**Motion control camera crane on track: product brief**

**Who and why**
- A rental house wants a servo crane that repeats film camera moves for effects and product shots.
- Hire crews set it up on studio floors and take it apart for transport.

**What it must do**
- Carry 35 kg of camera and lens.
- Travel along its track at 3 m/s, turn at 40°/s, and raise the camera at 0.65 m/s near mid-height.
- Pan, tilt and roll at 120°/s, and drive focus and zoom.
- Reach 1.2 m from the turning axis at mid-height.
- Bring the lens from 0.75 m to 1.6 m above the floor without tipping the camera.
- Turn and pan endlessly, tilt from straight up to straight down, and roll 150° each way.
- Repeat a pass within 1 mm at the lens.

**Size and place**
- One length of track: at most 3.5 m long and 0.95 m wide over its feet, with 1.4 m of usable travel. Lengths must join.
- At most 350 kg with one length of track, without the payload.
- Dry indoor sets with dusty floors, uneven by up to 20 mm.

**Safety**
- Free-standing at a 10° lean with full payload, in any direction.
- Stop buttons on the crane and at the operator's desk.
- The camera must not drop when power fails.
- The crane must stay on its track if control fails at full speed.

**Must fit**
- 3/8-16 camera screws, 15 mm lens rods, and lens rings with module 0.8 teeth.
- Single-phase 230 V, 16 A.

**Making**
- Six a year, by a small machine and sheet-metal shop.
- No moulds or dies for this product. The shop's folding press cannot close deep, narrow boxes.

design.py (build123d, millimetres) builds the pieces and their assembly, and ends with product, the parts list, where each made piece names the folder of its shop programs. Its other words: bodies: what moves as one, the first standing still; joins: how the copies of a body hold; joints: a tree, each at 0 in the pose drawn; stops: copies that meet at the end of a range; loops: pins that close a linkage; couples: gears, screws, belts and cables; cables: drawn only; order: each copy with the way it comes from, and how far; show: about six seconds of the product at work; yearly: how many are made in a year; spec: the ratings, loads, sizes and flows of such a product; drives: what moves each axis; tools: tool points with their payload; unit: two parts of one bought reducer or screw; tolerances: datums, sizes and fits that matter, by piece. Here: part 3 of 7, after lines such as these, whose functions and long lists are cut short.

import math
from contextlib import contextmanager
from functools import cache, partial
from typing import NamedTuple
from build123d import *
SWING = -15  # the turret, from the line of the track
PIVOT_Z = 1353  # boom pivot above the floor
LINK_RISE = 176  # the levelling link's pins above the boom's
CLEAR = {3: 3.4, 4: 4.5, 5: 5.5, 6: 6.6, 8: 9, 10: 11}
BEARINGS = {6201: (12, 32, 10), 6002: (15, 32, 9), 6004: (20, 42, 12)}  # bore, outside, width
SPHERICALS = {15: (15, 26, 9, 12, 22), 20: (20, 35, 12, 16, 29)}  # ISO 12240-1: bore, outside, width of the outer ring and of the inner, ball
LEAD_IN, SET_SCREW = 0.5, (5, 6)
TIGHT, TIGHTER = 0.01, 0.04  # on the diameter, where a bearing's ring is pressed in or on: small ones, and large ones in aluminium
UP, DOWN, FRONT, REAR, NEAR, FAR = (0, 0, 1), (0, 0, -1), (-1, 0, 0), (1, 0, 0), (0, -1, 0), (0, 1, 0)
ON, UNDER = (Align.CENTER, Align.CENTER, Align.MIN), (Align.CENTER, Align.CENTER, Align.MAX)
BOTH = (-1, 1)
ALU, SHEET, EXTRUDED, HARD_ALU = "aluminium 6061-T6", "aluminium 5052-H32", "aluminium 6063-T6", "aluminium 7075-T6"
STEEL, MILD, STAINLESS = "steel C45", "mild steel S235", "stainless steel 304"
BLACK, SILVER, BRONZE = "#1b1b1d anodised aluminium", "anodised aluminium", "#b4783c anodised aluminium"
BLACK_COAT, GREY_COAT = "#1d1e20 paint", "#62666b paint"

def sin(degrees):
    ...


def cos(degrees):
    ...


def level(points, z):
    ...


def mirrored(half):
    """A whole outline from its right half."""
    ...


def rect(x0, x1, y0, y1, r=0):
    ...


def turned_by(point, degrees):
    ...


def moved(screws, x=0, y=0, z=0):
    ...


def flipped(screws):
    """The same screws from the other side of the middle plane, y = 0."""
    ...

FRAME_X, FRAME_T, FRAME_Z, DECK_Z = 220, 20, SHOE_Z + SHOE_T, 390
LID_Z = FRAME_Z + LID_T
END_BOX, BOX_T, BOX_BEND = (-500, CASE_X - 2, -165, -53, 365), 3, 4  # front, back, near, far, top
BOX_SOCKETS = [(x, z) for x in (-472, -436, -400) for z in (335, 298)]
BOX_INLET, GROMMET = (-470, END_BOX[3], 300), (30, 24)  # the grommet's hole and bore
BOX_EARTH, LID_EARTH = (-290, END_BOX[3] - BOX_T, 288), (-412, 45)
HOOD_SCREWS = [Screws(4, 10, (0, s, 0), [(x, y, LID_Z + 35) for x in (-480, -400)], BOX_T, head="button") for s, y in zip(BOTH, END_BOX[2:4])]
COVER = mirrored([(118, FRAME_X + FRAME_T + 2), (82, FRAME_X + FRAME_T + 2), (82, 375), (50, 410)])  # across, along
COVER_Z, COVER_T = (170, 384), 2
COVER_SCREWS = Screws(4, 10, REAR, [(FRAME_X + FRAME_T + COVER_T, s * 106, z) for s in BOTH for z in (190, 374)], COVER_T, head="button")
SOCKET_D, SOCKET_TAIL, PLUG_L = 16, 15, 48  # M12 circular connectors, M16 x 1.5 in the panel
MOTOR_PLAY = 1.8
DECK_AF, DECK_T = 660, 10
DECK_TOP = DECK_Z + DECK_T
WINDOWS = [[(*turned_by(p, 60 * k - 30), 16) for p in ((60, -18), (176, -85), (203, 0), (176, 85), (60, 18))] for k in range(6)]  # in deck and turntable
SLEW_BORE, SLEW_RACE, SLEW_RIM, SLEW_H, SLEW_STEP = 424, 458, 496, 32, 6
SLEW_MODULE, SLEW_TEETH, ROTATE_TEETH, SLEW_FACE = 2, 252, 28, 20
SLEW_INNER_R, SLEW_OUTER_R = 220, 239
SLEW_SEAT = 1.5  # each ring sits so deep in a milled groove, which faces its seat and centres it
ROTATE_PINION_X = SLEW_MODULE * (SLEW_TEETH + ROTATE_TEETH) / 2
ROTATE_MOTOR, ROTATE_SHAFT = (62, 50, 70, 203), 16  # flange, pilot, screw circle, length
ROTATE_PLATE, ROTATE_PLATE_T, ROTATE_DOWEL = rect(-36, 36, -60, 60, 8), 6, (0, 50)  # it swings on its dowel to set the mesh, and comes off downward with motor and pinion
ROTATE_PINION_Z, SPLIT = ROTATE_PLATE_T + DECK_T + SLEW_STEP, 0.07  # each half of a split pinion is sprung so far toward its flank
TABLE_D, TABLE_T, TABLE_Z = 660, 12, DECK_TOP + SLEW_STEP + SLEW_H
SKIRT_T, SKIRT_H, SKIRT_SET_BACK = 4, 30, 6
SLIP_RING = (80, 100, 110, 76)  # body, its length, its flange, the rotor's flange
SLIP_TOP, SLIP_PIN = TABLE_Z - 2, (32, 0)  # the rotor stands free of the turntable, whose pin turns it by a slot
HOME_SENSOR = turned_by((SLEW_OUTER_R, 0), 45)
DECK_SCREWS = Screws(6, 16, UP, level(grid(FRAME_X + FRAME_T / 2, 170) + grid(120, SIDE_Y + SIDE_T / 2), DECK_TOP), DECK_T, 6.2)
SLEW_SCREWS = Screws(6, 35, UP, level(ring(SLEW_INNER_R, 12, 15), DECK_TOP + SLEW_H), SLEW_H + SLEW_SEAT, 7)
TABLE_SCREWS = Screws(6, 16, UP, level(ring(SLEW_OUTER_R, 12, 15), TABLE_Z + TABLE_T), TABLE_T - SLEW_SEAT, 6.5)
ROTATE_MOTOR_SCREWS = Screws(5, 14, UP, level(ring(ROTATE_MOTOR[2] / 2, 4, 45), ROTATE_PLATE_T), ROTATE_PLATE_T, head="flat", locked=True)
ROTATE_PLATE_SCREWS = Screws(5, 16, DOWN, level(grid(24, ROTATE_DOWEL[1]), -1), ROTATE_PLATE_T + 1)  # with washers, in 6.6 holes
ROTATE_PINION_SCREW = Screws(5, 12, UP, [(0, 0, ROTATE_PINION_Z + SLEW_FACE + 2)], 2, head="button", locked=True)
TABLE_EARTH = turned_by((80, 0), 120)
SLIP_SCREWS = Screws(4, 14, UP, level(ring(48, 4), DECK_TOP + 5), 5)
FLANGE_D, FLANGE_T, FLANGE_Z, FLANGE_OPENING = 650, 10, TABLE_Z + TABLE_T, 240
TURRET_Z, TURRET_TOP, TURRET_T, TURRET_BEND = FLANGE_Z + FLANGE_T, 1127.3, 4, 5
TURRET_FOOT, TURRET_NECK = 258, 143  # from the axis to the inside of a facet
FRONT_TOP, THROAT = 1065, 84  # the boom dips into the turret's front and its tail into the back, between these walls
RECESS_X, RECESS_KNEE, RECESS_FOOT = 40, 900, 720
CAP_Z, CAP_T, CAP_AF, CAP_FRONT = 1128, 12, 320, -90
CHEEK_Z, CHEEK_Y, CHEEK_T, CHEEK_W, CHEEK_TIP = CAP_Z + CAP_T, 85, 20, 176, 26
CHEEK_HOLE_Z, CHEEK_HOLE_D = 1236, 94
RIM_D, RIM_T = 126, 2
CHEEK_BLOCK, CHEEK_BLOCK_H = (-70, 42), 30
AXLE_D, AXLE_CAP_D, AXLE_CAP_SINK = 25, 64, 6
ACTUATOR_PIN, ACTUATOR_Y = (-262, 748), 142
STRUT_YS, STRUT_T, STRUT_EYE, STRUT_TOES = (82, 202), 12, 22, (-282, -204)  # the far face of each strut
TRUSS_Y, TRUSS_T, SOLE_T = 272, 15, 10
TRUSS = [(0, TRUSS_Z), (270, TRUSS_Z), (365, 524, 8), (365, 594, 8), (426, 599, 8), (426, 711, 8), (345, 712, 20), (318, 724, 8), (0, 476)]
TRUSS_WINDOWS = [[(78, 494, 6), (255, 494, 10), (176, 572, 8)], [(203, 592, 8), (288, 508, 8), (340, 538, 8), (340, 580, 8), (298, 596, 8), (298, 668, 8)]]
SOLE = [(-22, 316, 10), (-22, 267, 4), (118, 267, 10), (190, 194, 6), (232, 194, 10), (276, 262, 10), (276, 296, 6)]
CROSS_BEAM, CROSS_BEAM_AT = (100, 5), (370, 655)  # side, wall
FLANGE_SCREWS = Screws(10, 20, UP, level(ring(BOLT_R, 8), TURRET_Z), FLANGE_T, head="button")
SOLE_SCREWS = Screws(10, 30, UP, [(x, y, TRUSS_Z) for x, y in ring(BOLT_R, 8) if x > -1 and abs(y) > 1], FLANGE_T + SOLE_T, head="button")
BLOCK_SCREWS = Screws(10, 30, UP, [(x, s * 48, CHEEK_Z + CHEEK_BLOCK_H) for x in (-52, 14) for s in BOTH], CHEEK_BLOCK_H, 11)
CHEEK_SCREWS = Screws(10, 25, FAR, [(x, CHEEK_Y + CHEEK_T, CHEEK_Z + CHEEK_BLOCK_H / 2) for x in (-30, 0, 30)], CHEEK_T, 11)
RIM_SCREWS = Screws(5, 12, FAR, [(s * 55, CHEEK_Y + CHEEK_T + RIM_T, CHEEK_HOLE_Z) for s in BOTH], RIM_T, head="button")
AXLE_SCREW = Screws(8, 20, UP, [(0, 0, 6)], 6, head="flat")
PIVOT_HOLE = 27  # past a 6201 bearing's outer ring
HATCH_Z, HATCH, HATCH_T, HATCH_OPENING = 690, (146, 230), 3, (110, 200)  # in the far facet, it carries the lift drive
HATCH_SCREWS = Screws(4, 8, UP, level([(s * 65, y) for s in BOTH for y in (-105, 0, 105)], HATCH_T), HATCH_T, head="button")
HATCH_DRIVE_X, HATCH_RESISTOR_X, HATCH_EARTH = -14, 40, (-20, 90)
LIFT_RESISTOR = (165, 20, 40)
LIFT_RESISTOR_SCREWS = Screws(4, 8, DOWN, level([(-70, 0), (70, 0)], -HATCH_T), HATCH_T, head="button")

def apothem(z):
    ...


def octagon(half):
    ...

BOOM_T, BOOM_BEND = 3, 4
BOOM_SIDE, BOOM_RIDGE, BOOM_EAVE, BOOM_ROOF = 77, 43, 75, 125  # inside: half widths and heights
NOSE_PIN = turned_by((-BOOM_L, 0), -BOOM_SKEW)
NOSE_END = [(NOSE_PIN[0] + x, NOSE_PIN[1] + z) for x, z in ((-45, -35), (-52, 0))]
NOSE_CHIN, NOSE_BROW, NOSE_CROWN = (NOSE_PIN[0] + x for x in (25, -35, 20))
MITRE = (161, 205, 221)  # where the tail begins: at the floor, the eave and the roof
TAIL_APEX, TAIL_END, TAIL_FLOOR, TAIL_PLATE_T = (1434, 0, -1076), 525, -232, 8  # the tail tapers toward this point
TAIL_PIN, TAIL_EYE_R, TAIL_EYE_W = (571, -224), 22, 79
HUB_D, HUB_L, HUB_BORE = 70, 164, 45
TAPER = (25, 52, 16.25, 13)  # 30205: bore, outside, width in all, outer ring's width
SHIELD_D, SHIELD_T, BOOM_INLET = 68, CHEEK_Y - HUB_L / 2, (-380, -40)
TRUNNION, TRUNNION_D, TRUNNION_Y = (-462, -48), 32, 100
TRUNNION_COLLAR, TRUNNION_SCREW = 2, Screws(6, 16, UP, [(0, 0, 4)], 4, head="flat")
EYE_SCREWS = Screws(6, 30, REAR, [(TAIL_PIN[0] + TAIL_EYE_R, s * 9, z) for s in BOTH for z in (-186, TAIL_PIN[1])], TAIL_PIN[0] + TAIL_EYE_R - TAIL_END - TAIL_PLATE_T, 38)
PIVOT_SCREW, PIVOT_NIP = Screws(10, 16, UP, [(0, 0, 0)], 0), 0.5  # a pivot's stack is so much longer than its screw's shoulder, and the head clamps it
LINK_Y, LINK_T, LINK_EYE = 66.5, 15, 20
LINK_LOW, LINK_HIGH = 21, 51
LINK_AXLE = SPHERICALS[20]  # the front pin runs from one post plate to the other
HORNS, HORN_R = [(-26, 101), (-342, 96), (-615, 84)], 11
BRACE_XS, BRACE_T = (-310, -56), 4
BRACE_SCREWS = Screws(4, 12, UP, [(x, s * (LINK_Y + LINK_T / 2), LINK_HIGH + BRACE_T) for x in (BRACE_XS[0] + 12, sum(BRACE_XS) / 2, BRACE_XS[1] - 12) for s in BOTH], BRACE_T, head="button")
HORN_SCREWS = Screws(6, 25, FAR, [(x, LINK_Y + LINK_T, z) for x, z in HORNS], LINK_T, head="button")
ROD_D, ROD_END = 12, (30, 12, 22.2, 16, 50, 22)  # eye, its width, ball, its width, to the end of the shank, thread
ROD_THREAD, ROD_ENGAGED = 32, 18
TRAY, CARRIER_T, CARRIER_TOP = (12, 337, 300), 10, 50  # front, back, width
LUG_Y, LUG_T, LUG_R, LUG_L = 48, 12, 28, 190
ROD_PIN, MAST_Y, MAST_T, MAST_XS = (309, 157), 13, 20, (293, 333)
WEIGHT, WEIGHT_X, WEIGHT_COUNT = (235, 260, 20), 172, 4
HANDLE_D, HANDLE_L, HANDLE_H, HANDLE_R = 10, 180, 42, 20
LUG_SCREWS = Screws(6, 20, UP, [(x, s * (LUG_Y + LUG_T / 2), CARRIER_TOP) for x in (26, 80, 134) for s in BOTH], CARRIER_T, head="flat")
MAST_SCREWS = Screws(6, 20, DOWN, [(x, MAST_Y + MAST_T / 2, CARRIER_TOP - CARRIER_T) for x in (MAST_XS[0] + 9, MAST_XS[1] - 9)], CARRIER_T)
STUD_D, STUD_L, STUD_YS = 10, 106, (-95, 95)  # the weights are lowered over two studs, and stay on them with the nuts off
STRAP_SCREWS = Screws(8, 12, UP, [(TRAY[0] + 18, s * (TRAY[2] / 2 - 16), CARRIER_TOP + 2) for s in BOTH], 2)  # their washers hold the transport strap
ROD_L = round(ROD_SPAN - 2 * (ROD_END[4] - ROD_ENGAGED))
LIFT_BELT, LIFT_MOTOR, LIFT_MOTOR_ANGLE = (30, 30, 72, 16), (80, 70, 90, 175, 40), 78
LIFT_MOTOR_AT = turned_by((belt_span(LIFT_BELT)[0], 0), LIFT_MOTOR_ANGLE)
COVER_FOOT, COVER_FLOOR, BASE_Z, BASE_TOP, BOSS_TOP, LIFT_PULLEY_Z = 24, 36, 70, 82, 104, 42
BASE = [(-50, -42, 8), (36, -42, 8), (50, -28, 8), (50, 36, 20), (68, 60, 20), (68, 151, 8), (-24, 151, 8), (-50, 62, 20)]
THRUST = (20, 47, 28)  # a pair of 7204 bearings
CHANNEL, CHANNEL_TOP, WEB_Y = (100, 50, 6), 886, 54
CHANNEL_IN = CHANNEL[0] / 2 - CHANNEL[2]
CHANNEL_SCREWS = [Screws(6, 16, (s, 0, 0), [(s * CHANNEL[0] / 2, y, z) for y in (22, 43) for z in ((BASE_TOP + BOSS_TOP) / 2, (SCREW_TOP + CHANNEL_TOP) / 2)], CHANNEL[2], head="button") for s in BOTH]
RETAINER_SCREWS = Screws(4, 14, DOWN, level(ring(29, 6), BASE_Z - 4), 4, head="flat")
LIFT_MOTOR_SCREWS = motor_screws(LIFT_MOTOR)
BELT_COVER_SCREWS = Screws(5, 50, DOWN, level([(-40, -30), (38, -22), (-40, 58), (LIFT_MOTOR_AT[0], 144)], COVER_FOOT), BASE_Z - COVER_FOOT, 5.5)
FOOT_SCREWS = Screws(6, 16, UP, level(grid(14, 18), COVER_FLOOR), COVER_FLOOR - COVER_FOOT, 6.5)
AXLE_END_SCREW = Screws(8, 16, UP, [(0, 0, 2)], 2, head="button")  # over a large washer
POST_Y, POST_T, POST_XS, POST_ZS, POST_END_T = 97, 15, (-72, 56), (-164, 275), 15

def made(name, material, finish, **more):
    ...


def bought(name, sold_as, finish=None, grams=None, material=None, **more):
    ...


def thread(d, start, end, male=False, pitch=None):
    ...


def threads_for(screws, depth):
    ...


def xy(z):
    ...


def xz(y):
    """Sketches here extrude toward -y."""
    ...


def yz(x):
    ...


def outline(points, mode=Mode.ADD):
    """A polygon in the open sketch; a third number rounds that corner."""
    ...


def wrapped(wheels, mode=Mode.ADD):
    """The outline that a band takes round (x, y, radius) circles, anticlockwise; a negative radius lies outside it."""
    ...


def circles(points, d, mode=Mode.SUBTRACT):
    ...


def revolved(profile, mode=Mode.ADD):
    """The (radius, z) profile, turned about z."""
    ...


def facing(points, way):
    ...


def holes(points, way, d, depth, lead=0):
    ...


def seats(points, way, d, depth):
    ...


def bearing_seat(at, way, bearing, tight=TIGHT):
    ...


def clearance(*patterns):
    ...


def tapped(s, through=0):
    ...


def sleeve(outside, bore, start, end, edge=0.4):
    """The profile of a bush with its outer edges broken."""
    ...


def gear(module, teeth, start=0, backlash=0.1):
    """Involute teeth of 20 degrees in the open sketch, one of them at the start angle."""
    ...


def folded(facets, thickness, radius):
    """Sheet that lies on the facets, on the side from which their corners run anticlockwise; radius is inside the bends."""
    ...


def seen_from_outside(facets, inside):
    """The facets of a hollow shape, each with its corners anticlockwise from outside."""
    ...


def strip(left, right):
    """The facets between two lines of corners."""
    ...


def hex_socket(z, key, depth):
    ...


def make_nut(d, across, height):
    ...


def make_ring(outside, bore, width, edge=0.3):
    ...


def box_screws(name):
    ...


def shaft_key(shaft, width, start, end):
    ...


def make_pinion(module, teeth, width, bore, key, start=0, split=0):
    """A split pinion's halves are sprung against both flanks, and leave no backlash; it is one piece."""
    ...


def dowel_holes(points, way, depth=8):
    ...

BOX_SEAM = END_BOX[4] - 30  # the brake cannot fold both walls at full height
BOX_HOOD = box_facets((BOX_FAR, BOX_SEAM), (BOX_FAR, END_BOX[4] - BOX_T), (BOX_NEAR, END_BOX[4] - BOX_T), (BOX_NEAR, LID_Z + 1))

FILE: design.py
@made("End box hood", SHEET, BLACK_COAT)
def make_end_box_hood():
    with BuildPart() as hood:
        folded(BOX_HOOD, BOX_T, BOX_BEND)
        clearance(HOOD_SCREWS[0])
        holes([(x, END_BOX[2], z) for x, z in BOX_SOCKETS], NEAR, SOCKET_D + 0.2, BOX_T)
    return hood.part


@made("End box wall", SHEET, BLACK_COAT)
def make_end_box_wall():
    with BuildPart() as wall:
        with BuildSketch(xz(END_BOX[3])):
            outline(rect(END_BOX[0] + BOX_T, END_BOX[1], LID_Z + 1, BOX_SEAM))
        extrude(amount=BOX_T)
        clearance(HOOD_SCREWS[1])
        holes([BOX_INLET], FAR, GROMMET[0], BOX_T)
        holes([BOX_EARTH], NEAR, CLEAR[5], BOX_T)
    return wall.part


@made("End box front", SHEET, BLACK_COAT)
def make_end_box_front():
    with BuildPart() as front:
        with BuildSketch(yz(END_BOX[0])):
            outline([(END_BOX[2], LID_Z + 1), (END_BOX[3], LID_Z + 1), (END_BOX[3], END_BOX[4], 7), (END_BOX[2], END_BOX[4], 7)])
        extrude(amount=BOX_T)
    return front.part


COVER_PATH = [(x, y) for y, x in COVER]
COVER_FACETS = strip(level(COVER_PATH, COVER_Z[0]), level(COVER_PATH, COVER_Z[1]))


@made("Rotate drive cover", SHEET, BLACK_COAT)
def make_rotate_drive_cover():
    with BuildPart() as cover:
        folded(COVER_FACETS, COVER_T, COVER_T)
        clearance(COVER_SCREWS)
    return cover.part


@made("Rotate drive cover lid", SHEET, BLACK_COAT)
def make_rotate_drive_cover_lid():
    with BuildPart() as lid:
        with BuildSketch(xy(COVER_Z[1])):
            outline([(320, 82), *[(*p, 4) for p in COVER_PATH[2:-2]], (320, -82)])
        extrude(amount=COVER_T)
    return lid.part


# ================================================================ Rotate ring
def slew_seat(inside, outside, floor):
    with BuildSketch(xy(floor)) as groove:
        Circle(outside / 2)
        Circle(inside / 2, mode=Mode.SUBTRACT)
    extrude(groove.sketch, SLEW_SEAT, mode=Mode.SUBTRACT)


@made("Deck", ALU, BLACK, threads=[thread(12, (*HOME_SENSOR, DECK_Z), (*HOME_SENSOR, DECK_TOP))])
def make_deck():
    with BuildPart() as deck:
        with BuildSketch(xy(DECK_Z)):
            outline([(*p, 10) for p in octagon(DECK_AF / 2)])
            for window in WINDOWS:
                outline(window, Mode.SUBTRACT)
            Circle(SLIP_RING[0] / 2 + 0.5, mode=Mode.SUBTRACT)
            circles([(ROTATE_PINION_X, 0)], SLEW_MODULE * (ROTATE_TEETH + 4))
        extrude(amount=DECK_T)
        slew_seat(SLEW_BORE - 0.1, SLEW_RACE + 4, DECK_TOP - SLEW_SEAT)
        clearance(DECK_SCREWS)
        tapped(moved(ROTATE_PLATE_SCREWS, ROTATE_PINION_X, 0, DECK_Z - ROTATE_PLATE_T), DECK_T)
        dowel_holes([(ROTATE_PINION_X + ROTATE_DOWEL[0], ROTATE_DOWEL[1], DECK_TOP)], UP, DECK_T)
        tapped(SLEW_SCREWS, DECK_T - SLEW_SEAT)
        tapped(SLIP_SCREWS, DECK_T)
        holes([(*HOME_SENSOR, DECK_TOP)], UP, 12, DECK_T)
    return deck.part


SLEWING_RING = "sealed four-point slewing ring 424 x 508 x 41, outer gear module 2, 252 teeth, hardened teeth, 9 kN m"


@bought("Slewing bearing inner ring", SLEWING_RING, "blackened steel", 5600, "alloy steel 42CrMo4")
def make_slewing_bearing_inner_ring():
    with BuildPart() as inner:
        revolved(sleeve(SLEW_RACE - 0.1, SLEW_BORE, DECK_TOP - SLEW_SEAT, DECK_TOP + SLEW_H, 1))
        clearance(SLEW_SCREWS)
    return inner.part


@bought("Slewing bearing gear ring", SLEWING_RING, "blackened steel", 7600, "alloy steel 42CrMo4", threads=threads_for(TABLE_SCREWS, 14))
def make_slewing_bearing_gear_ring():
    with BuildPart() as outer:
        with BuildSketch(xy(DECK_TOP + SLEW_STEP)):
            gear(SLEW_MODULE, SLEW_TEETH, 180 / SLEW_TEETH - SWING)
            Circle(SLEW_RACE / 2, mode=Mode.SUBTRACT)
        extrude(amount=SLEW_FACE)
        revolved(sleeve(SLEW_RIM, SLEW_RACE, DECK_TOP + SLEW_STEP + SLEW_FACE, TABLE_Z + SLEW_SEAT))
        holes(TABLE_SCREWS.deep(TABLE_SCREWS.grip), UP, TABLE_SCREWS.d, 14)
        holes([(SLEW_OUTER_R, 0, DECK_TOP + SLEW_STEP)], DOWN, 11, 5)  # home mark
    return outer.part


ROTATE_SERVO = "brushless servo gearmotor 230 V 400 W, planetary gearbox 50 to 1, 40 N m, flange 62, absolute encoder"


@bought("Rotate gearmotor", ROTATE_SERVO, BLACK_COAT, 2700, "aluminium", threads=threads_for(ROTATE_MOTOR_SCREWS, 10))
def make_rotate_gearmotor():
    side, pilot, _, length = ROTATE_MOTOR
    with BuildPart() as motor:
        for start, end in ((0, 12), (70, length)):
            with BuildSketch(xy(-start)):
                RectangleRounded(side, side, 6)
            extrude(amount=start - end)
        Cylinder(side / 2 - 1, 70, align=UNDER)
        Cylinder(pilot / 2 - 0.01, 5, align=ON)
        with facing([(side / 2, 0, 25 - length), (side / 2, 0, 65 - length)], REAR):
            Cylinder(10, 16, align=ON)
        holes(ROTATE_MOTOR_SCREWS.deep(ROTATE_PLATE_T), UP, ROTATE_MOTOR_SCREWS.d, 10)
        holes([(0, 0, 5)], UP, ROTATE_SHAFT + 0.1, 30)
    return motor.part


@bought("Rotate gearmotor shaft", ROTATE_SERVO, "bright steel", 110, "steel", threads=threads_for(ROTATE_PINION_SCREW, 12.5))
def make_rotate_gearmotor_shaft():
    top = ROTATE_PINION_Z + SLEW_FACE
    with BuildPart() as shaft:
        revolved(sleeve(ROTATE_SHAFT, 0, -24.95, top, 0.5))
        revolved(sleeve(ROTATE_SHAFT + 5, 0, 5.05, top - SLEW_FACE))
        shaft_key(ROTATE_SHAFT, 5, top - SLEW_FACE + 1, top - 2)
        holes([(0, 0, top)], UP, ROTATE_PINION_SCREW.d, 12.5)
    return shaft.part


@made("Rotate motor plate", ALU, BLACK)
def make_rotate_motor_plate():
    with BuildPart() as plate:
        with BuildSketch():
            outline(ROTATE_PLATE)
            circles([p[:2] for p in ROTATE_PLATE_SCREWS.at], CLEAR[6])
        extrude(amount=ROTATE_PLATE_T)
        seats([(0, 0, 0)], DOWN, ROTATE_MOTOR[1], ROTATE_PLATE_T)
        dowel_holes([(*ROTATE_DOWEL, ROTATE_PLATE_T)], UP, ROTATE_PLATE_T)
        clearance(ROTATE_MOTOR_SCREWS)
    return plate.part


bought("Rotate pinion", "split anti-backlash spur gear module 2, 28 teeth, bore 16, keyway, case-hardened and ground", "ground steel", 350, "case-hardening steel 16MnCr5")(partial(make_pinion, SLEW_MODULE, ROTATE_TEETH, SLEW_FACE, ROTATE_SHAFT, 5, split=SPLIT))
bought("Shaft end washer", "shaft end washer 22 x 5.3 x 2", "zinc steel", 5.6, "mild steel")(partial(make_ring, 22, 5.3, 2))
BASE_SLIP_RING = "slip ring 80, 24 circuits, 250 V 16 A, with network and video"


@bought("Base slip ring stator", BASE_SLIP_RING, "aluminium", 900, "aluminium")
def make_base_slip_ring_stator():
    body, length, flange, _ = SLIP_RING
    with BuildPart() as stator:
        with Locations((0, 0, DECK_TOP)):
            Cylinder(body / 2, length, align=UNDER)
            Cylinder(flange / 2, 5, align=ON)
        holes([(0, 0, DECK_TOP + 5)], UP, 50.1, length - 5)
        holes([(0, 0, DECK_TOP - 9.95)], UP, 60.1, 10.1)
        clearance(SLIP_SCREWS)
    return stator.part


@bought("Base slip ring rotor", BASE_SLIP_RING, "aluminium", 450, "aluminium")
def make_base_slip_ring_rotor():
    foot, r = DECK_TOP + 10.05 - SLIP_RING[1], SLIP_RING[3] / 2
    with BuildPart() as rotor:
        revolved([(0, foot), (25, foot), (25, SLIP_TOP - 8), (r, SLIP_TOP - 8), (r, SLIP_TOP), (0, SLIP_TOP)])
        revolved(sleeve(60, 0, DECK_TOP - 20, DECK_TOP - 10))  # its own bearing
        with BuildSketch(xy(SLIP_TOP)), Locations((r, 0)):
            SlotOverall(2 * (r - SLIP_PIN[0] + 5), 5.2)
        extrude(amount=-8, mode=Mode.SUBTRACT)
    return rotor.part


@made("Turntable", ALU, BLACK)
def make_turntable():
    with BuildPart() as table:
        with BuildSketch(xy(TABLE_Z)):
            Circle(TABLE_D / 2)
            for window in WINDOWS:
                outline(window, Mode.SUBTRACT)
            circles([(0, 0)], 44)
            circles([TABLE_EARTH], CLEAR[5])
        extrude(amount=TABLE_T)
        slew_seat(SLEW_RACE - 2, SLEW_RIM + 0.1, TABLE_Z)
        dowel_holes([(*SLIP_PIN, FLANGE_Z)], UP, TABLE_T)
        clearance(TABLE_SCREWS)
        tapped(FLANGE_SCREWS, TABLE_T)
    return table.part


@made("Turntable skirt", SHEET, BLACK)
def make_turntable_skirt():
    with BuildPart() as skirt:
        with BuildSketch(xy(TABLE_Z)):
            Circle(TABLE_D / 2 - SKIRT_SET_BACK)
            Circle(TABLE_D / 2 - SKIRT_SET_BACK - SKIRT_T, mode=Mode.SUBTRACT)
        extrude(amount=-SKIRT_H)
    return skirt.part


# ================================================================ Turret
@made("Turret flange", ALU, BLACK_COAT)
def make_turret_flange():
    with BuildPart() as flange:
        with BuildSketch(xy(FLANGE_Z)):
            Circle(FLANGE_D / 2)
            outline([(*p, 20) for p in octagon(FLANGE_OPENING)], Mode.SUBTRACT)
        extrude(amount=FLANGE_T)
        clearance(FLANGE_SCREWS)
    return flange.part


def turret_corner(k, z):
    return (*octagon(apothem(z))[k], z)


def on_diagonal(way, y, z):
    """The point of the front (-1) or rear (1) slanted facet at y and z."""
    return way * (math.sqrt(2) * apothem(z) - abs(y)), y, z


def turret_shell_facets(side):
    rear, second, third, front = ([turret_corner(k, z) for z in (TURRET_Z, TURRET_TOP)] for k in range(4))
    wall = THROAT + TURRET_T
    facets = [
        [rear[0], *second, on_diagonal(1, wall, TURRET_TOP), on_diagonal(1, wall, RECESS_FOOT + 4), turret_corner(0, RECESS_FOOT - 4)],
        [*second, *third[::-1]],
        [front[0], *third, on_diagonal(-1, THROAT, TURRET_TOP), on_diagonal(-1, THROAT, FRONT_TOP), turret_corner(3, FRONT_TOP)],
    ]
    return seen_from_outside([[(x, side * y, z) for x, y, z in facet] for facet in facets], (0, 0, RECESS_KNEE))


TURRET_SLOPE = math.degrees(math.atan2(TURRET_FOOT - TURRET_NECK, TURRET_TOP - TURRET_Z))
GLAND_WAY = (*turned_by((cos(TURRET_SLOPE), 0), 135), sin(TURRET_SLOPE))
TURRET_GLANDS = [tuple(Vector(*turned_by((apothem(z), -40), 135), z) + Vector(GLAND_WAY) * TURRET_T) for z in (740, 770, 800, 830)]  # to the lift actuator
HATCH_WAY = (0, cos(TURRET_SLOPE), sin(TURRET_SLOPE))
HATCH_AT = Plane(Vector(0, apothem(HATCH_Z), HATCH_Z) + Vector(HATCH_WAY) * TURRET_T, x_dir=FRONT, z_dir=HATCH_WAY)


@made("Near turret shell", SHEET, BLACK_COAT)
def make_near_turret_shell():
    with BuildPart() as shell:
        folded(turret_shell_facets(-1), TURRET_T, TURRET_BEND)
    return shell.part


@made("Far turret shell", SHEET, BLACK_COAT)
def make_far_turret_shell():
    with BuildPart() as shell:
        folded(turret_shell_facets(1), TURRET_T, TURRET_BEND)
        holes(TURRET_GLANDS, GLAND_WAY, SOCKET_D + 0.2, TURRET_T)
        with BuildSketch(HATCH_AT):
            RectangleRounded(*HATCH_OPENING, 15)
            circles([p[:2] for p in HATCH_SCREWS.at], HATCH_SCREWS.d, Mode.ADD)
        extrude(amount=-TURRET_T, mode=Mode.SUBTRACT)
    return shell.part


@made("Turret hatch", SHEET, BLACK_COAT)
def make_turret_hatch():
    with BuildPart() as hatch:
        with BuildSketch():
            RectangleRounded(*HATCH, 8)
            for middle, screws in ((HATCH_DRIVE_X, box_screws("Servo drive")), (HATCH_RESISTOR_X, LIFT_RESISTOR_SCREWS)):
                circles([(middle + y, x) for x, y, _ in screws.at], CLEAR[screws.d])
            circles([HATCH_EARTH], CLEAR[5])
        extrude(amount=HATCH_T)
        clearance(HATCH_SCREWS)
    return hatch.part


@bought("Lift braking resistor", "braking resistor 50 ohm 100 W, 1 kJ a stop, in an aluminium housing, with a thermal switch", "aluminium", 260, "aluminium", threads=threads_for(LIFT_RESISTOR_SCREWS, 7))
def make_lift_braking_resistor():
    with BuildPart() as resistor:
        Box(*LIFT_RESISTOR, align=ON)
        holes(LIFT_RESISTOR_SCREWS.deep(HATCH_T), DOWN, LIFT_RESISTOR_SCREWS.d, 7)
    return resistor.part


TURRET_FRONT = seen_from_outside([[turret_corner(k, z) for k, z in ((3, TURRET_Z), (3, FRONT_TOP), (4, FRONT_TOP), (4, TURRET_Z))]], (0, 0, RECESS_KNEE))
BACK_EDGE = [turret_corner(0, TURRET_Z), *[(x, THROAT + TURRET_T - 0.2, z) for x, z in ((apothem(RECESS_FOOT), RECESS_FOOT), (RECESS_X, RECESS_KNEE), (RECESS_X, CAP_Z))]]
TURRET_BACK = strip(BACK_EDGE, [(x, -y, z) for x, y, z in BACK_EDGE])
BACK_SOCKETS = [(apothem(560) + TURRET_T * cos(TURRET_SLOPE), y, 560 + TURRET_T * sin(TURRET_SLOPE)) for y in range(-75, 76, 30)]
BACK_WAY = (cos(TURRET_SLOPE), 0, sin(TURRET_SLOPE))
BACK_EARTH = (apothem(510), 40, 510)


@made("Turret front", SHEET, BLACK_COAT)
def make_turret_front():
    with BuildPart() as front:
        folded(TURRET_FRONT, TURRET_T, TURRET_BEND)
    return front.part


@made("Turret back", SHEET, BLACK_COAT)
def make_turret_back():
    with BuildPart() as back:
        folded(TURRET_BACK, TURRET_T, TURRET_BEND)
        holes(BACK_SOCKETS, BACK_WAY, SOCKET_D + 0.2, TURRET_T)
        holes([BACK_EARTH], -Vector(BACK_WAY), CLEAR[5], TURRET_T)
    return back.part

@made("Recess wall", SHEET, BLACK_COAT)
def make_recess_wall():
    x, y = RECESS_X + TURRET_T + 0.1, THROAT + TURRET_T
    with BuildPart() as wall:
        with BuildSketch(xz(0)):
            outline([(x, CAP_Z), (x, RECESS_KNEE + 1.8, 6), on_diagonal(1, y, RECESS_FOOT + 9)[::2], on_diagonal(1, y, CAP_Z)[::2]])
        extrude(amount=TURRET_T)
    return wall.part


@made("Turret cap", ALU, BLACK_COAT)
def make_turret_cap():
    corners, rear = [(*p, 6) for p in octagon(CAP_AF / 2)], RECESS_X + TURRET_T
    tip = math.sqrt(2) * CAP_AF / 2 - THROAT
    half = [(rear, THROAT, 3), (tip, THROAT, 3), *corners[1:3], (-tip, THROAT, 3), (CAP_FRONT, THROAT, 3)]
    with BuildPart() as cap:
        with BuildSketch(xy(CAP_Z)):
            outline(half + [(x, -y, r) for x, y, r in half[::-1]])
        extrude(amount=CAP_T)
        tapped(BLOCK_SCREWS, CAP_T)
    return cap.part


def make_strut(far):
    def wall(z):
        outside = apothem(z) + TURRET_T / cos(TURRET_SLOPE) + 0.1
        return (STRUT_YS[1] - STRUT_T - math.sqrt(2) * outside if far else -outside), z

    with BuildPart() as strut:
        with BuildSketch(xz(STRUT_YS[far])):
            wrapped([(STRUT_TOES[far], TURRET_Z), wall(TURRET_Z), wall(ACTUATOR_PIN[1] - 40), (*ACTUATOR_PIN, STRUT_EYE), *[(STRUT_TOES[far] - 60, 630, -60)] * far])
            circles([ACTUATOR_PIN], BEARINGS[6002][0])
        extrude(amount=STRUT_T)
    return strut.part


@made("Near strut", ALU, BLACK_COAT)
def make_near_strut():
    return make_strut(0)


@made("Far strut", ALU, BLACK_COAT)
def make_far_strut():
    return make_strut(1)


@made("Frame truss", ALU, BLACK_COAT)
def make_frame_truss():
    with BuildPart() as truss:
        with BuildSketch(xz(0)):
            outline(TRUSS)
            for window in TRUSS_WINDOWS:
                outline(window, Mode.SUBTRACT)
            circles([CROSS_BEAM_AT], 18)  # vents the cross beam
        extrude(amount=TRUSS_T)
    return truss.part


@made("Frame sole", ALU, BLACK_COAT)
def make_frame_sole():
    with BuildPart() as sole:
        with BuildSketch():
            outline(SOLE)
            circles([p[:2] for p in SOLE_SCREWS.at if p[1] > 0], CLEAR[SOLE_SCREWS.d])
        extrude(amount=SOLE_T / 2, both=True)
    return sole.part


def box_section(side, wall):
    RectangleRounded(side, side, wall + 1)
    RectangleRounded(side - 2 * wall, side - 2 * wall, 1, mode=Mode.SUBTRACT)


@made("Frame cross beam", EXTRUDED, BLACK_COAT)
def make_frame_cross_beam():
    with BuildPart() as beam:
        with BuildSketch(Plane.XZ):
            box_section(*CROSS_BEAM)
        extrude(amount=TRUSS_Y, both=True)
    return beam.part


@made("Cheek block", ALU, BLACK)
def make_cheek_block():
    with BuildPart() as block:
        with BuildSketch(xy(CHEEK_Z)):
            outline(rect(*CHEEK_BLOCK, -CHEEK_Y, CHEEK_Y, 2))
        extrude(amount=CHEEK_BLOCK_H)
        clearance(BLOCK_SCREWS)
        tapped(CHEEK_SCREWS)
        tapped(flipped(CHEEK_SCREWS))
    return block.part


def pivot_seat(at, way, depth, through):
    seats([at], way, BEARINGS[6201][1] - TIGHT, depth)
    holes([at], way, PIVOT_HOLE, through)


@made("Cheek", ALU, BLACK)
def make_cheek():
    face, w = CHEEK_Y + CHEEK_T, CHEEK_W / 2
    with BuildPart() as cheek:
        with BuildSketch(xz(face)):
            wrapped([(-w, CHEEK_Z), (w, CHEEK_Z), (0, PIVOT_Z, w), (0, PIVOT_Z + LINK_RISE, CHEEK_TIP), (0, PIVOT_Z, w)])
            circles([(0, CHEEK_HOLE_Z)], CHEEK_HOLE_D)
        extrude(amount=CHEEK_T)
        holes([(0, face, PIVOT_Z)], FAR, AXLE_CAP_D, AXLE_CAP_SINK)
        seats([(0, CHEEK_Y, PIVOT_Z)], NEAR, AXLE_D, CHEEK_T)
        pivot_seat((0, face, PIVOT_Z + LINK_RISE), FAR, 13, CHEEK_T)
        clearance(CHEEK_SCREWS)
        tapped(RIM_SCREWS)
    return cheek.part


@made("Cheek rim", ALU, BLACK)
def make_cheek_rim():
    with BuildPart() as rim:
        with BuildSketch(xz(CHEEK_Y + CHEEK_T + RIM_T)), Locations((0, CHEEK_HOLE_Z)):
            Circle(RIM_D / 2)
            Circle(CHEEK_HOLE_D / 2, mode=Mode.SUBTRACT)
        extrude(amount=RIM_T)
        clearance(RIM_SCREWS)
    return rim.part


# ================================================================ Boom
MITRE_RING = [(MITRE[0], BOOM_SIDE, -BOOM_EAVE), (MITRE[1], BOOM_SIDE, BOOM_EAVE), (MITRE[2], BOOM_RIDGE, BOOM_ROOF), (MITRE[2], 0, BOOM_ROOF)]
BOOM_HOLES = [((0, 0), HUB_D + 0.4), (NOSE_PIN, HUB_D + 0.4)]


def boom_shell_facets(side):
    floor, eave, ridge, middle = MITRE_RING
    brow, crown = (NOSE_BROW, BOOM_SIDE, BOOM_EAVE), (NOSE_CROWN, BOOM_RIDGE, BOOM_ROOF)
    facets = [
        [brow, eave, floor, (NOSE_CHIN, BOOM_SIDE, -BOOM_EAVE), *[(x, BOOM_SIDE, z) for x, z in NOSE_END]],
        [brow, eave, ridge, crown],
        [crown, ridge, middle, (NOSE_CROWN, 0, BOOM_ROOF)],
    ]
    return seen_from_outside([[(x, side * y, z) for x, y, z in facet] for facet in facets], (0, 0, 0))


def make_boom_shell(side, bores):
    with BuildPart() as shell:
        folded(boom_shell_facets(side), BOOM_T, BOOM_BEND)
        for (x, z), d in bores:
            holes([(x, side * (BOOM_SIDE + BOOM_T), z)], (0, side, 0), d, BOOM_T)
    return shell.part


@made("Near boom shell", SHEET, GREY_COAT)
def make_near_boom_shell():
    return make_boom_shell(-1, BOOM_HOLES)


@made("Far boom shell", SHEET, GREY_COAT)
def make_far_boom_shell():
    return make_boom_shell(1, [*BOOM_HOLES, (TRUNNION, TRUNNION_D + 0.4)])


@made("Boom floor", SHEET, GREY_COAT)
def make_boom_floor():
    with BuildPart() as floor:
        with BuildSketch(xy(-BOOM_EAVE)):
            outline(rect(NOSE_CHIN, MITRE[0], -BOOM_SIDE, BOOM_SIDE))
            circles([BOOM_INLET], GROMMET[0])
        extrude(amount=BOOM_T)
    return floor.part


@made("Boom rib", SHEET, GREY_COAT)
def make_boom_rib():
    with BuildPart() as rib:
        with BuildSketch(Plane.YZ):
            outline(mirrored([(BOOM_SIDE, BOOM_T - BOOM_EAVE, 5), (BOOM_SIDE, BOOM_EAVE, 5), (BOOM_RIDGE, BOOM_ROOF, 5)]))
            outline(rect(-45, 45, -40, 80, 30), Mode.SUBTRACT)
        extrude(amount=BOOM_T)
    return rib.part


def toward_apex(point, axis, value):
    """Where the tail's edge from this corner of the mitre reaches x (axis 0) or z (axis 2)."""
    t = (value - point[axis]) / (TAIL_APEX[axis] - point[axis])
    return tuple(p + t * (a - p) for p, a in zip(point, TAIL_APEX))


TAIL_KNEE = toward_apex(MITRE_RING[0], 2, TAIL_FLOOR)
TAIL_RING = [toward_apex(p, 0, TAIL_END) for p in MITRE_RING]
TAIL_HEEL = (TAIL_END, TAIL_RING[1][1] + (TAIL_RING[0][1] - TAIL_RING[1][1]) * (TAIL_FLOOR - TAIL_RING[1][2]) / (TAIL_RING[0][2] - TAIL_RING[1][2]), TAIL_FLOOR)
TAIL_FLOOR_EDGE = [(x, y - 0.18, z) for x, y, z in (MITRE_RING[0], TAIL_KNEE, TAIL_HEEL)]
TAIL_FLOOR_FACETS = strip([(x, -y, z) for x, y, z in TAIL_FLOOR_EDGE], TAIL_FLOOR_EDGE)


def tail_shell_facets(side):
    short = [toward_apex(p, 0, TAIL_END - BOOM_T * 0.7) for p in MITRE_RING]  # so that the sheet's outer edge meets the end plate
    facets = [[MITRE_RING[1], short[1], (short[1][0], *TAIL_HEEL[1:]), TAIL_KNEE, MITRE_RING[0]], *strip(MITRE_RING[1:], short[1:])]
    normal = (Vector(MITRE_RING[1]) - Vector(TAIL_APEX)).cross(Vector(MITRE_RING[0]) - Vector(TAIL_APEX))
    facets[0][2] = tuple(Vector(facets[0][2]) - Vector(0, (Vector(facets[0][2]) - Vector(TAIL_APEX)).dot(normal) / normal.Y, 0))
    return seen_from_outside([[(x, side * y, z) for x, y, z in facet] for facet in facets], (350, 0, -120))


@made("Far tail shell", SHEET, GREY_COAT)
def make_far_tail_shell():
    with BuildPart() as shell:
        folded(tail_shell_facets(1), BOOM_T, BOOM_BEND)
    return shell.part


@made("Near tail shell", SHEET, GREY_COAT)
def make_near_tail_shell():
    with BuildPart() as shell:
        add(make_far_tail_shell())
        mirror(about=Plane.XZ, mode=Mode.REPLACE)
    return shell.part


@made("Tail floor", SHEET, GREY_COAT)
def make_tail_floor():
    with BuildPart() as floor:
        folded(TAIL_FLOOR_FACETS, BOOM_T, BOOM_BEND)
    return floor.part


@made("Tail end plate", ALU, GREY_COAT)
def make_tail_end_plate():
    with BuildPart() as plate:
        with BuildSketch(yz(TAIL_END)):
            outline(mirrored([(TAIL_HEEL[1] + BOOM_T, TAIL_FLOOR), *[(y + BOOM_T, z + 4, 3) for _, y, z in TAIL_RING[1:3]]]))
        extrude(amount=TAIL_PLATE_T)
        tapped(EYE_SCREWS, TAIL_PLATE_T)
    return plate.part


@made("Tail eye", ALU, BLACK)
def make_tail_eye():
    x = TAIL_END + TAIL_PLATE_T
    with BuildPart() as eye:
        with BuildSketch(Plane.XZ):
            wrapped([(x, TAIL_FLOOR), (*TAIL_PIN, TAIL_EYE_R), (x + 20, -178), (x, -178)])
        extrude(amount=TAIL_EYE_W / 2, both=True)
        clearance(EYE_SCREWS)
        for s in BOTH:
            tapped(PIVOT_SCREW._replace(way=(0, s, 0), at=[(TAIL_PIN[0], s * TAIL_EYE_W / 2, TAIL_PIN[1])]))
    return eye.part


@made("Boom hub", ALU, GREY_COAT)
def make_boom_hub():
    end, seat = HUB_L / 2, (TAPER[1] - TIGHTER) / 2
    half = [(HUB_BORE / 2, end - TAPER[2]), (seat, end - TAPER[2]), (seat, end - LEAD_IN), (seat + LEAD_IN, end), (HUB_D / 2 - LEAD_IN, end), (HUB_D / 2, end - LEAD_IN)]
    with BuildPart() as hub:
        revolved(half + [(r, -z) for r, z in half[::-1]])
    return hub.part


@made("Trunnion boss", ALU, GREY_COAT)
def make_trunnion_boss():
    with BuildPart() as boss:
        revolved(sleeve(TRUNNION_D, 0, -BOOM_SIDE, TRUNNION_Y, LEAD_IN))
        seats([(0, 0, TRUNNION_Y)], UP, SPHERICALS[15][0], 32)
    return boss.part


TRUNNION_END = TRUNNION_COLLAR + SPHERICALS[15][3]  # the bearing's outer face, from the boss
TRUNNION_BEARING_Y = TRUNNION_Y + TRUNNION_END - SPHERICALS[15][3] / 2


@made("Trunnion pin", STEEL, "bright steel")
def make_trunnion_pin():
    r, tight, end = SPHERICALS[15][0] / 2, 0.02, TRUNNION_END - 0.5
    with BuildPart() as pin:
        revolved([(0, -30), (r - 0.5, -30), (r + tight, -29), (r + tight, 0), (9.5, 0), (9.5, TRUNNION_COLLAR), (r - 0.01, TRUNNION_COLLAR), (r - 0.01, end - 0.5), (r - 0.5, end), (0, end)])
        tapped(moved(TRUNNION_SCREW._replace(grip=TRUNNION_SCREW.grip + 0.5), z=TRUNNION_END))
    return pin.part


@made("Trunnion keeper", STAINLESS, "stainless steel")
def make_trunnion_keeper():
    """Its neck clamps the bearing's inner ring, and its rim keeps the nut arm on the pin."""
    high = TRUNNION_SCREW.grip
    with BuildPart() as keeper:
        revolved([(0, 0), (9, 0), (9, high / 2), (14.5, high / 2), (14.5, high), (0, high)])
        clearance(TRUNNION_SCREW)
    return keeper.part


TAPER_BEARING = "tapered roller bearing, size 30205, bore 25, outside 52, 30.8 kN"


@bought("Taper roller bearing outer ring", TAPER_BEARING, "ground steel", 50, "bearing steel 100Cr6")
def make_taper_roller_bearing_outer_ring():
    with BuildPart() as outer:
        revolved([(20.5, 0), (TAPER[1] / 2, 0, 1), (TAPER[1] / 2, TAPER[3]), (23.7, TAPER[3])])
    return outer.part


@bought("Taper roller bearing inner ring", TAPER_BEARING, "ground steel", 100, "bearing steel 100Cr6")
def make_taper_roller_bearing_inner_ring():
    with BuildPart() as inner:  # with its rollers and cage
        revolved([(TAPER[0] / 2, 1.25), (16, 1.25), (20.95, 2), (23.65, TAPER[3]), (19, 14.5), (19, TAPER[2]), (TAPER[0] / 2, TAPER[2], 1)])
    return inner.part


@made("Pivot shield", ALU, BLACK)
def make_pivot_shield():
    """It bears on a taper roller bearing's inner ring and covers its rollers."""
    bore = AXLE_D / 2 + 0.05
    with BuildPart() as shield:
        revolved([(bore, 0), (17, 0), (17, 1), (SHIELD_D / 2, 1), (SHIELD_D / 2, SHIELD_T), (bore, SHIELD_T)])
    return shield.part


AXLE_CAP_Y = CHEEK_Y + CHEEK_T - AXLE_CAP_SINK


@made("Pivot axle", STEEL, "bright steel")
def make_pivot_axle():
    end = AXLE_CAP_Y  # faced to the length that preloads the bearings
    with BuildPart() as axle:
        revolved(sleeve(AXLE_D - 0.02, 0, -end, end, 1))
        for s in BOTH:
            tapped(AXLE_SCREW._replace(way=(0, 0, s), at=[(0, 0, s * (AXLE_CAP_Y + 6))]))
    return axle.part


@made("Axle cap", ALU, BLACK)
def make_axle_cap():
    with BuildPart() as cap:
        revolved(sleeve(AXLE_CAP_D - 1, 0, 0, 6, LEAD_IN))
        clearance(AXLE_SCREW)
    return cap.part


# ================================================================ Levelling link
SHOULDER, SHOULDER_SCREW = 20, "Shoulder screw 12x20 with thread lock"


@bought(SHOULDER_SCREW, "shoulder screw 12 x 20, M10, ISO 7379, 12.9", "bright steel", 40, "alloy steel 12.9", threads=[thread(10, (0, 0, -3), (0, 0, -16), True)])
def make_shoulder_screw():
    with BuildPart() as screw:
        revolved([(0, -16), (4.1, -16), (5, -15.1), (5, -3), (3.95, -3), (3.95, 0), (5.65, 0), (6, 0.35), (6, SHOULDER), (9, SHOULDER), (9, SHOULDER + 7.3), (8.3, SHOULDER + 8), (0, SHOULDER + 8)])
        hex_socket(SHOULDER + 8, 6, 4.9)
    return screw.part


bought("Rod end spacer", "steel spacer sleeve, bore 12.1, outside 16, 5 long", "zinc steel", 3.4, "mild steel")(partial(make_ring, 16, 12.1, MAST_Y - ROD_END[3] / 2))


SLEEVE_L = SHOULDER + PIVOT_NIP - BEARINGS[6201][2]


@made("Pivot sleeve", STAINLESS, "stainless steel")
def make_pivot_sleeve():
    """Its wide foot takes the bending off the screw; its neck bears on the bearing's inner ring."""
    with BuildPart() as spacer:
        revolved([(6.05, 0), (11.7, 0), (12, 0.3), (12, SLEEVE_L - 2), (9, SLEEVE_L - 2), (9, SLEEVE_L), (6.05, SLEEVE_L)])
    return spacer.part


LINK_BEARING_Y = POST_Y + POST_T - LINK_AXLE[2] / 2
LINK_AXLE_END = LINK_BEARING_Y + LINK_AXLE[3] / 2 + 0.25


@made("Link axle", STEEL, "bright steel")
def make_link_axle():
    with BuildPart() as axle:
        revolved(sleeve(LINK_AXLE[0] - 0.02, 0, -LINK_AXLE_END, LINK_AXLE_END, 1))
        for s in BOTH:
            tapped(AXLE_END_SCREW._replace(way=(0, 0, s), at=[(0, 0, s * (LINK_AXLE_END + AXLE_END_SCREW.grip))]))
    return axle.part


@made("Link axle sleeve", ALU, BLACK)
def make_link_axle_sleeve():
    with BuildPart() as spacer:
        revolved(sleeve(25, LINK_AXLE[0] + 0.1, 0, LINK_BEARING_Y - LINK_AXLE[3] / 2 - LINK_Y - LINK_T - 0.5))
    return spacer.part


@made("Rod pin sleeve", ALU, BLACK)
def make_rod_pin_sleeve():
    with BuildPart() as spacer:
        revolved(sleeve(16, ROD_D + 0.1, 0, LINK_Y - ROD_END[3] / 2))
    return spacer.part


@made("Link bar", ALU, BLACK)
def make_link_bar():
    (rear, rear_z), fillet_r = HORNS[0], 8
    top = LINK_HIGH + fillet_r
    horns = [w for x, z in HORNS[1:] for w in ((x + 26, top, -fillet_r), (x, z, HORN_R), (x - 26, top, -fillet_r))]
    with BuildPart() as bar:
        with BuildSketch(xz(0)):
            wrapped([
                (0, 0, LINK_EYE), (14, LINK_HIGH - 12, 12), (rear + 22, top, -fillet_r), (rear, rear_z, HORN_R), (rear - 22, top, -fillet_r), *horns,
                (NOSE_PIN[0], LINK_HIGH - LINK_EYE - 2.4, LINK_EYE + 2.4), (NOSE_PIN[0] + 70, LINK_LOW - 30, -30), (-62, LINK_LOW - 30, -30),
            ])
            circles([(0, 0)], PIVOT_SCREW.d)
            circles([NOSE_PIN], LINK_AXLE[0])
            circles(HORNS, CLEAR[HORN_SCREWS.d])
        extrude(amount=LINK_T)
        tapped(moved(BRACE_SCREWS.only(lambda x, y, z: y > 0), y=-LINK_Y - LINK_T))
    return bar.part


def cross_windows(x0, x1, y0, y1, bar, r):
    """Four triangles that leave a cross of this width in a rectangle."""
    cx, cy, w, h = (x0 + x1) / 2, (y0 + y1) / 2, (x1 - x0) / 2, (y1 - y0) / 2
    dx, dy = (bar / 2 * math.hypot(w, h) / side for side in (h, w))
    for s in BOTH:
        outline([(cx + s * dx, cy, r), (cx + s * w, cy + dy - h, r), (cx + s * w, cy + h - dy, r)], Mode.SUBTRACT)
        outline([(cx, cy + s * dy, r), (cx + dx - w, cy + s * h, r), (cx + w - dx, cy + s * h, r)], Mode.SUBTRACT)


@made("Link brace", ALU, SILVER)
def make_link_brace():
    with BuildPart() as brace:
        with BuildSketch(xy(LINK_HIGH)):
            outline(rect(*BRACE_XS, -LINK_Y - LINK_T, LINK_Y + LINK_T, 4))
            cross_windows(BRACE_XS[0] + 18, BRACE_XS[1] - 18, 6 - LINK_Y, LINK_Y - 6, 20, 5)
        extrude(amount=BRACE_T)
        clearance(BRACE_SCREWS)
    return brace.part


def make_cross_bar(d):
    with BuildPart() as bar:
        revolved(sleeve(d, 0, -LINK_Y, LINK_Y, LEAD_IN))
        for s in BOTH:
            tapped(HORN_SCREWS._replace(way=(0, 0, s), at=[(0, 0, s * (LINK_Y + LINK_T))]))
    return bar.part


@made("Link cross bar", ALU, BLACK)
def make_link_cross_bar():
    return make_cross_bar(16)


@made("Rod pin", STAINLESS, "stainless steel")
def make_rod_pin():
    return make_cross_bar(ROD_D - 0.02)


ROD_EYE = "female rod end M12, right-hand, bore 12, 19 kN"


@bought("Rod end body", ROD_EYE, "zinc steel", 85, "zinc steel", threads=[thread(ROD_D, (0, 0, -ROD_END[4]), (0, 0, ROD_END[5] - ROD_END[4]), pitch=1.75)])
def make_rod_end_body():
    eye, width, ball, _, length, deep = ROD_END
    with BuildPart() as body:
        Cylinder(eye / 2, width, rotation=(90, 0, 0))
        revolved([(0, -length), (10.5, -length), (10.5, 6.5 - length), (8.75, 8 - length), (8.75, -22), (5.5, -14), (0, -14)])
        Sphere(ball / 2 + 0.03, mode=Mode.SUBTRACT)
        holes([(0, 0, -length)], DOWN, ROD_D, deep)
    return body.part


@bought("Rod end ball", ROD_EYE, "chrome", 25, "bearing steel")
def make_rod_end_ball():
    with BuildPart() as ball:
        Sphere(ROD_END[2] / 2)
        Box(ROD_END[2], ROD_END[3], ROD_END[2], mode=Mode.INTERSECT)
        Cylinder(ROD_D / 2, ROD_END[3], rotation=(90, 0, 0), mode=Mode.SUBTRACT)
    return ball.part


bought("Rod lock nut", "ISO4035 M12")(partial(make_nut, ROD_D, 18, 6))


@made("Steady rod", STAINLESS, "stainless steel", threads=[thread(ROD_D, (0, 0, s * ROD_L / 2), (0, 0, s * (ROD_L / 2 - ROD_THREAD)), True, 1.75) for s in BOTH])
def make_steady_rod():
    with BuildPart() as rod:
        Cylinder(ROD_D / 2, ROD_L)
    return rod.part


# ================================================================ Weight carrier
@made("Carrier tray", ALU, BLACK)
def make_carrier_tray():
    front, back, width = TRAY
    half = [(back, width / 2, 8), (front, width / 2, 8), (front, LUG_Y - 4, 2), (front + 22, LUG_Y - 4, 6)]
    with BuildPart() as tray:
        with BuildSketch(xy(CARRIER_TOP)):
            outline(half + [(x, -y, r) for x, y, r in half[::-1]])
        extrude(amount=-CARRIER_T)
        clearance(LUG_SCREWS, MAST_SCREWS)
        holes([(WEIGHT_X, y, CARRIER_TOP) for y in STUD_YS], UP, STUD_D, CARRIER_T)
        tapped(STRAP_SCREWS, CARRIER_T)
    return tray.part


@made("Far carrier lug", ALU, BLACK)
def make_far_carrier_lug():
    top = CARRIER_TOP - CARRIER_T
    with BuildPart() as lug:
        with BuildSketch(xz(LUG_Y + LUG_T)):
            wrapped([(0, 0, LUG_R), (70, -20, -30), (LUG_L - 6, top - 14, 6), (LUG_L, top), (TRAY[0], top)])
        extrude(amount=LUG_T)
        pivot_seat((0, LUG_Y + LUG_T, 0), FAR, BEARINGS[6201][2], LUG_T)
        tapped(LUG_SCREWS.only(lambda x, y, z: y > 0))
    return lug.part


@made("Near carrier lug", ALU, BLACK)
def make_near_carrier_lug():
    with BuildPart() as lug:
        add(make_far_carrier_lug())
        mirror(about=Plane.XZ, mode=Mode.REPLACE)
    return lug.part


@made("Carrier mast", ALU, BLACK)
def make_carrier_mast():
    with BuildPart() as mast:
        with BuildSketch(xz(MAST_Y + MAST_T)):
            wrapped([(MAST_XS[0], CARRIER_TOP), (MAST_XS[1], CARRIER_TOP), (*ROD_PIN, 16)])
            circles([ROD_PIN], PIVOT_SCREW.d)
        extrude(amount=MAST_T)
        tapped(MAST_SCREWS)
    return mast.part


@made("Counterweight", MILD, "#55574f paint")
def make_counterweight():
    with BuildPart() as weight:
        with BuildSketch():
            RectangleRounded(*WEIGHT[:2], 4)
            circles([(0, y) for y in STUD_YS], CLEAR[STUD_D] + 0.5)
        extrude(amount=WEIGHT[2])
    return weight.part


@bought("Weight stud", f"threaded stud DIN 976, M{STUD_D} x {STUD_L}, 8.8", "zinc steel", 53, "steel", threads=[thread(STUD_D, (0, 0, 0), (0, 0, -STUD_L), True)])
def make_weight_stud():
    with BuildPart() as stud:
        revolved(sleeve(STUD_D, 0, -STUD_L, 0, 1))
    return stud.part


@bought("Dome nut", f"domed cap nut DIN 1587, M{STUD_D}", "stainless steel", 20, "stainless steel", threads=[thread(STUD_D, (0, 0, 0), (0, 0, 13))])
def make_dome_nut():
    with BuildPart() as nut:
        add(make_nut(STUD_D, 17, 8))
        revolved([(0, 8), (8, 8), (8, 18, 7.5), (0, 18)])
        holes([(0, 0, 0)], DOWN, STUD_D, 13)
    return nut.part


@made("Weight handle", MILD, "#8c8e88 paint")
def make_weight_handle():
    w = HANDLE_L / 2
    with BuildPart() as handle:
        with BuildLine():
            FilletPolyline((-w, 0), (-w, -HANDLE_H), (w, -HANDLE_H), (w, 0), radius=HANDLE_R)
        with BuildSketch(Plane.XZ), Locations((-w, 0)):
            Circle(HANDLE_D / 2)
        sweep()
    return handle.part


# ================================================================ Lift actuator
@made("Actuator base", ALU, BLACK)
def make_actuator_base():
    with BuildPart() as base:
        with BuildSketch(xy(BASE_Z)):
            outline(BASE)
        extrude(amount=BASE_TOP - BASE_Z)
        with BuildSketch(xy(BASE_TOP)):
            outline(rect(0.05 - CHANNEL_IN, CHANNEL_IN - 0.05, -34, WEB_Y, 3))
        extrude(amount=BOSS_TOP - BASE_TOP)
        bearing_seat((0, 0, BASE_Z), DOWN, THRUST)
        holes([(0, 0, BOSS_TOP)], UP, 38, BOSS_TOP - BASE_Z)
        seats([(*LIFT_MOTOR_AT, BASE_TOP)], UP, LIFT_MOTOR[1] + MOTOR_PLAY, BASE_TOP - BASE_Z)
        tapped(moved(LIFT_MOTOR_SCREWS, *LIFT_MOTOR_AT, BASE_TOP), BASE_TOP - BASE_Z)
        tapped(RETAINER_SCREWS)
        tapped(BELT_COVER_SCREWS.only(lambda x, y, z: y > WEB_Y), BASE_TOP - BASE_Z)
        tapped(BELT_COVER_SCREWS.only(lambda x, y, z: y < WEB_Y))
        for screws in CHANNEL_SCREWS:
            tapped(screws.only(lambda x, y, z: z < BOSS_TOP))
    return base.part


@made("Thrust retainer", ALU, BLACK)
def make_thrust_retainer():
    with BuildPart() as retainer:
        revolved(sleeve(69, 39, BASE_Z - 4, BASE_Z))
        clearance(RETAINER_SCREWS)
    return retainer.part


THRUST_PAIR = "paired angular contact ball bearings 7204, 20 x 47 x 28, sealed, 21 kN"
bought("Thrust bearing outer ring", THRUST_PAIR, "ground steel", 120, "bearing steel")(partial(make_ring, THRUST[1], 33.1, THRUST[2], 0.6))
bought("Thrust bearing inner ring", THRUST_PAIR, "ground steel", 100, "bearing steel")(partial(make_ring, 33, THRUST[0], THRUST[2], 0.1))


def make_slotted_nut(d, outside, width):
    with BuildPart() as nut:
        revolved(sleeve(outside, d, 0, width, 1))
        with PolarLocations(outside / 2, 4):
            Box(4, 4, 2 * width, mode=Mode.SUBTRACT)
    return nut.part


@bought("Screw lock nut", "slotted lock nut KM4, M20 x 1", "blackened steel", 20, "steel", threads=[thread(THRUST[0], (0, 0, 0), (0, 0, 6), pitch=1)])
def make_screw_lock_nut():
    return make_slotted_nut(THRUST[0], 32, 6)


@made("Belt cover", ALU, BLACK)
def make_belt_cover():
    with BuildPart() as cover:
        with BuildSketch(xy(COVER_FOOT)):
            outline(BASE)
        extrude(amount=BASE_Z - COVER_FOOT)
        with BuildSketch(xy(COVER_FLOOR)):
            wrapped([(0, 0, 36), (*LIFT_MOTOR_AT, 32)])
        extrude(amount=BASE_Z, mode=Mode.SUBTRACT)
        clearance(BELT_COVER_SCREWS, FOOT_SCREWS)
    return cover.part
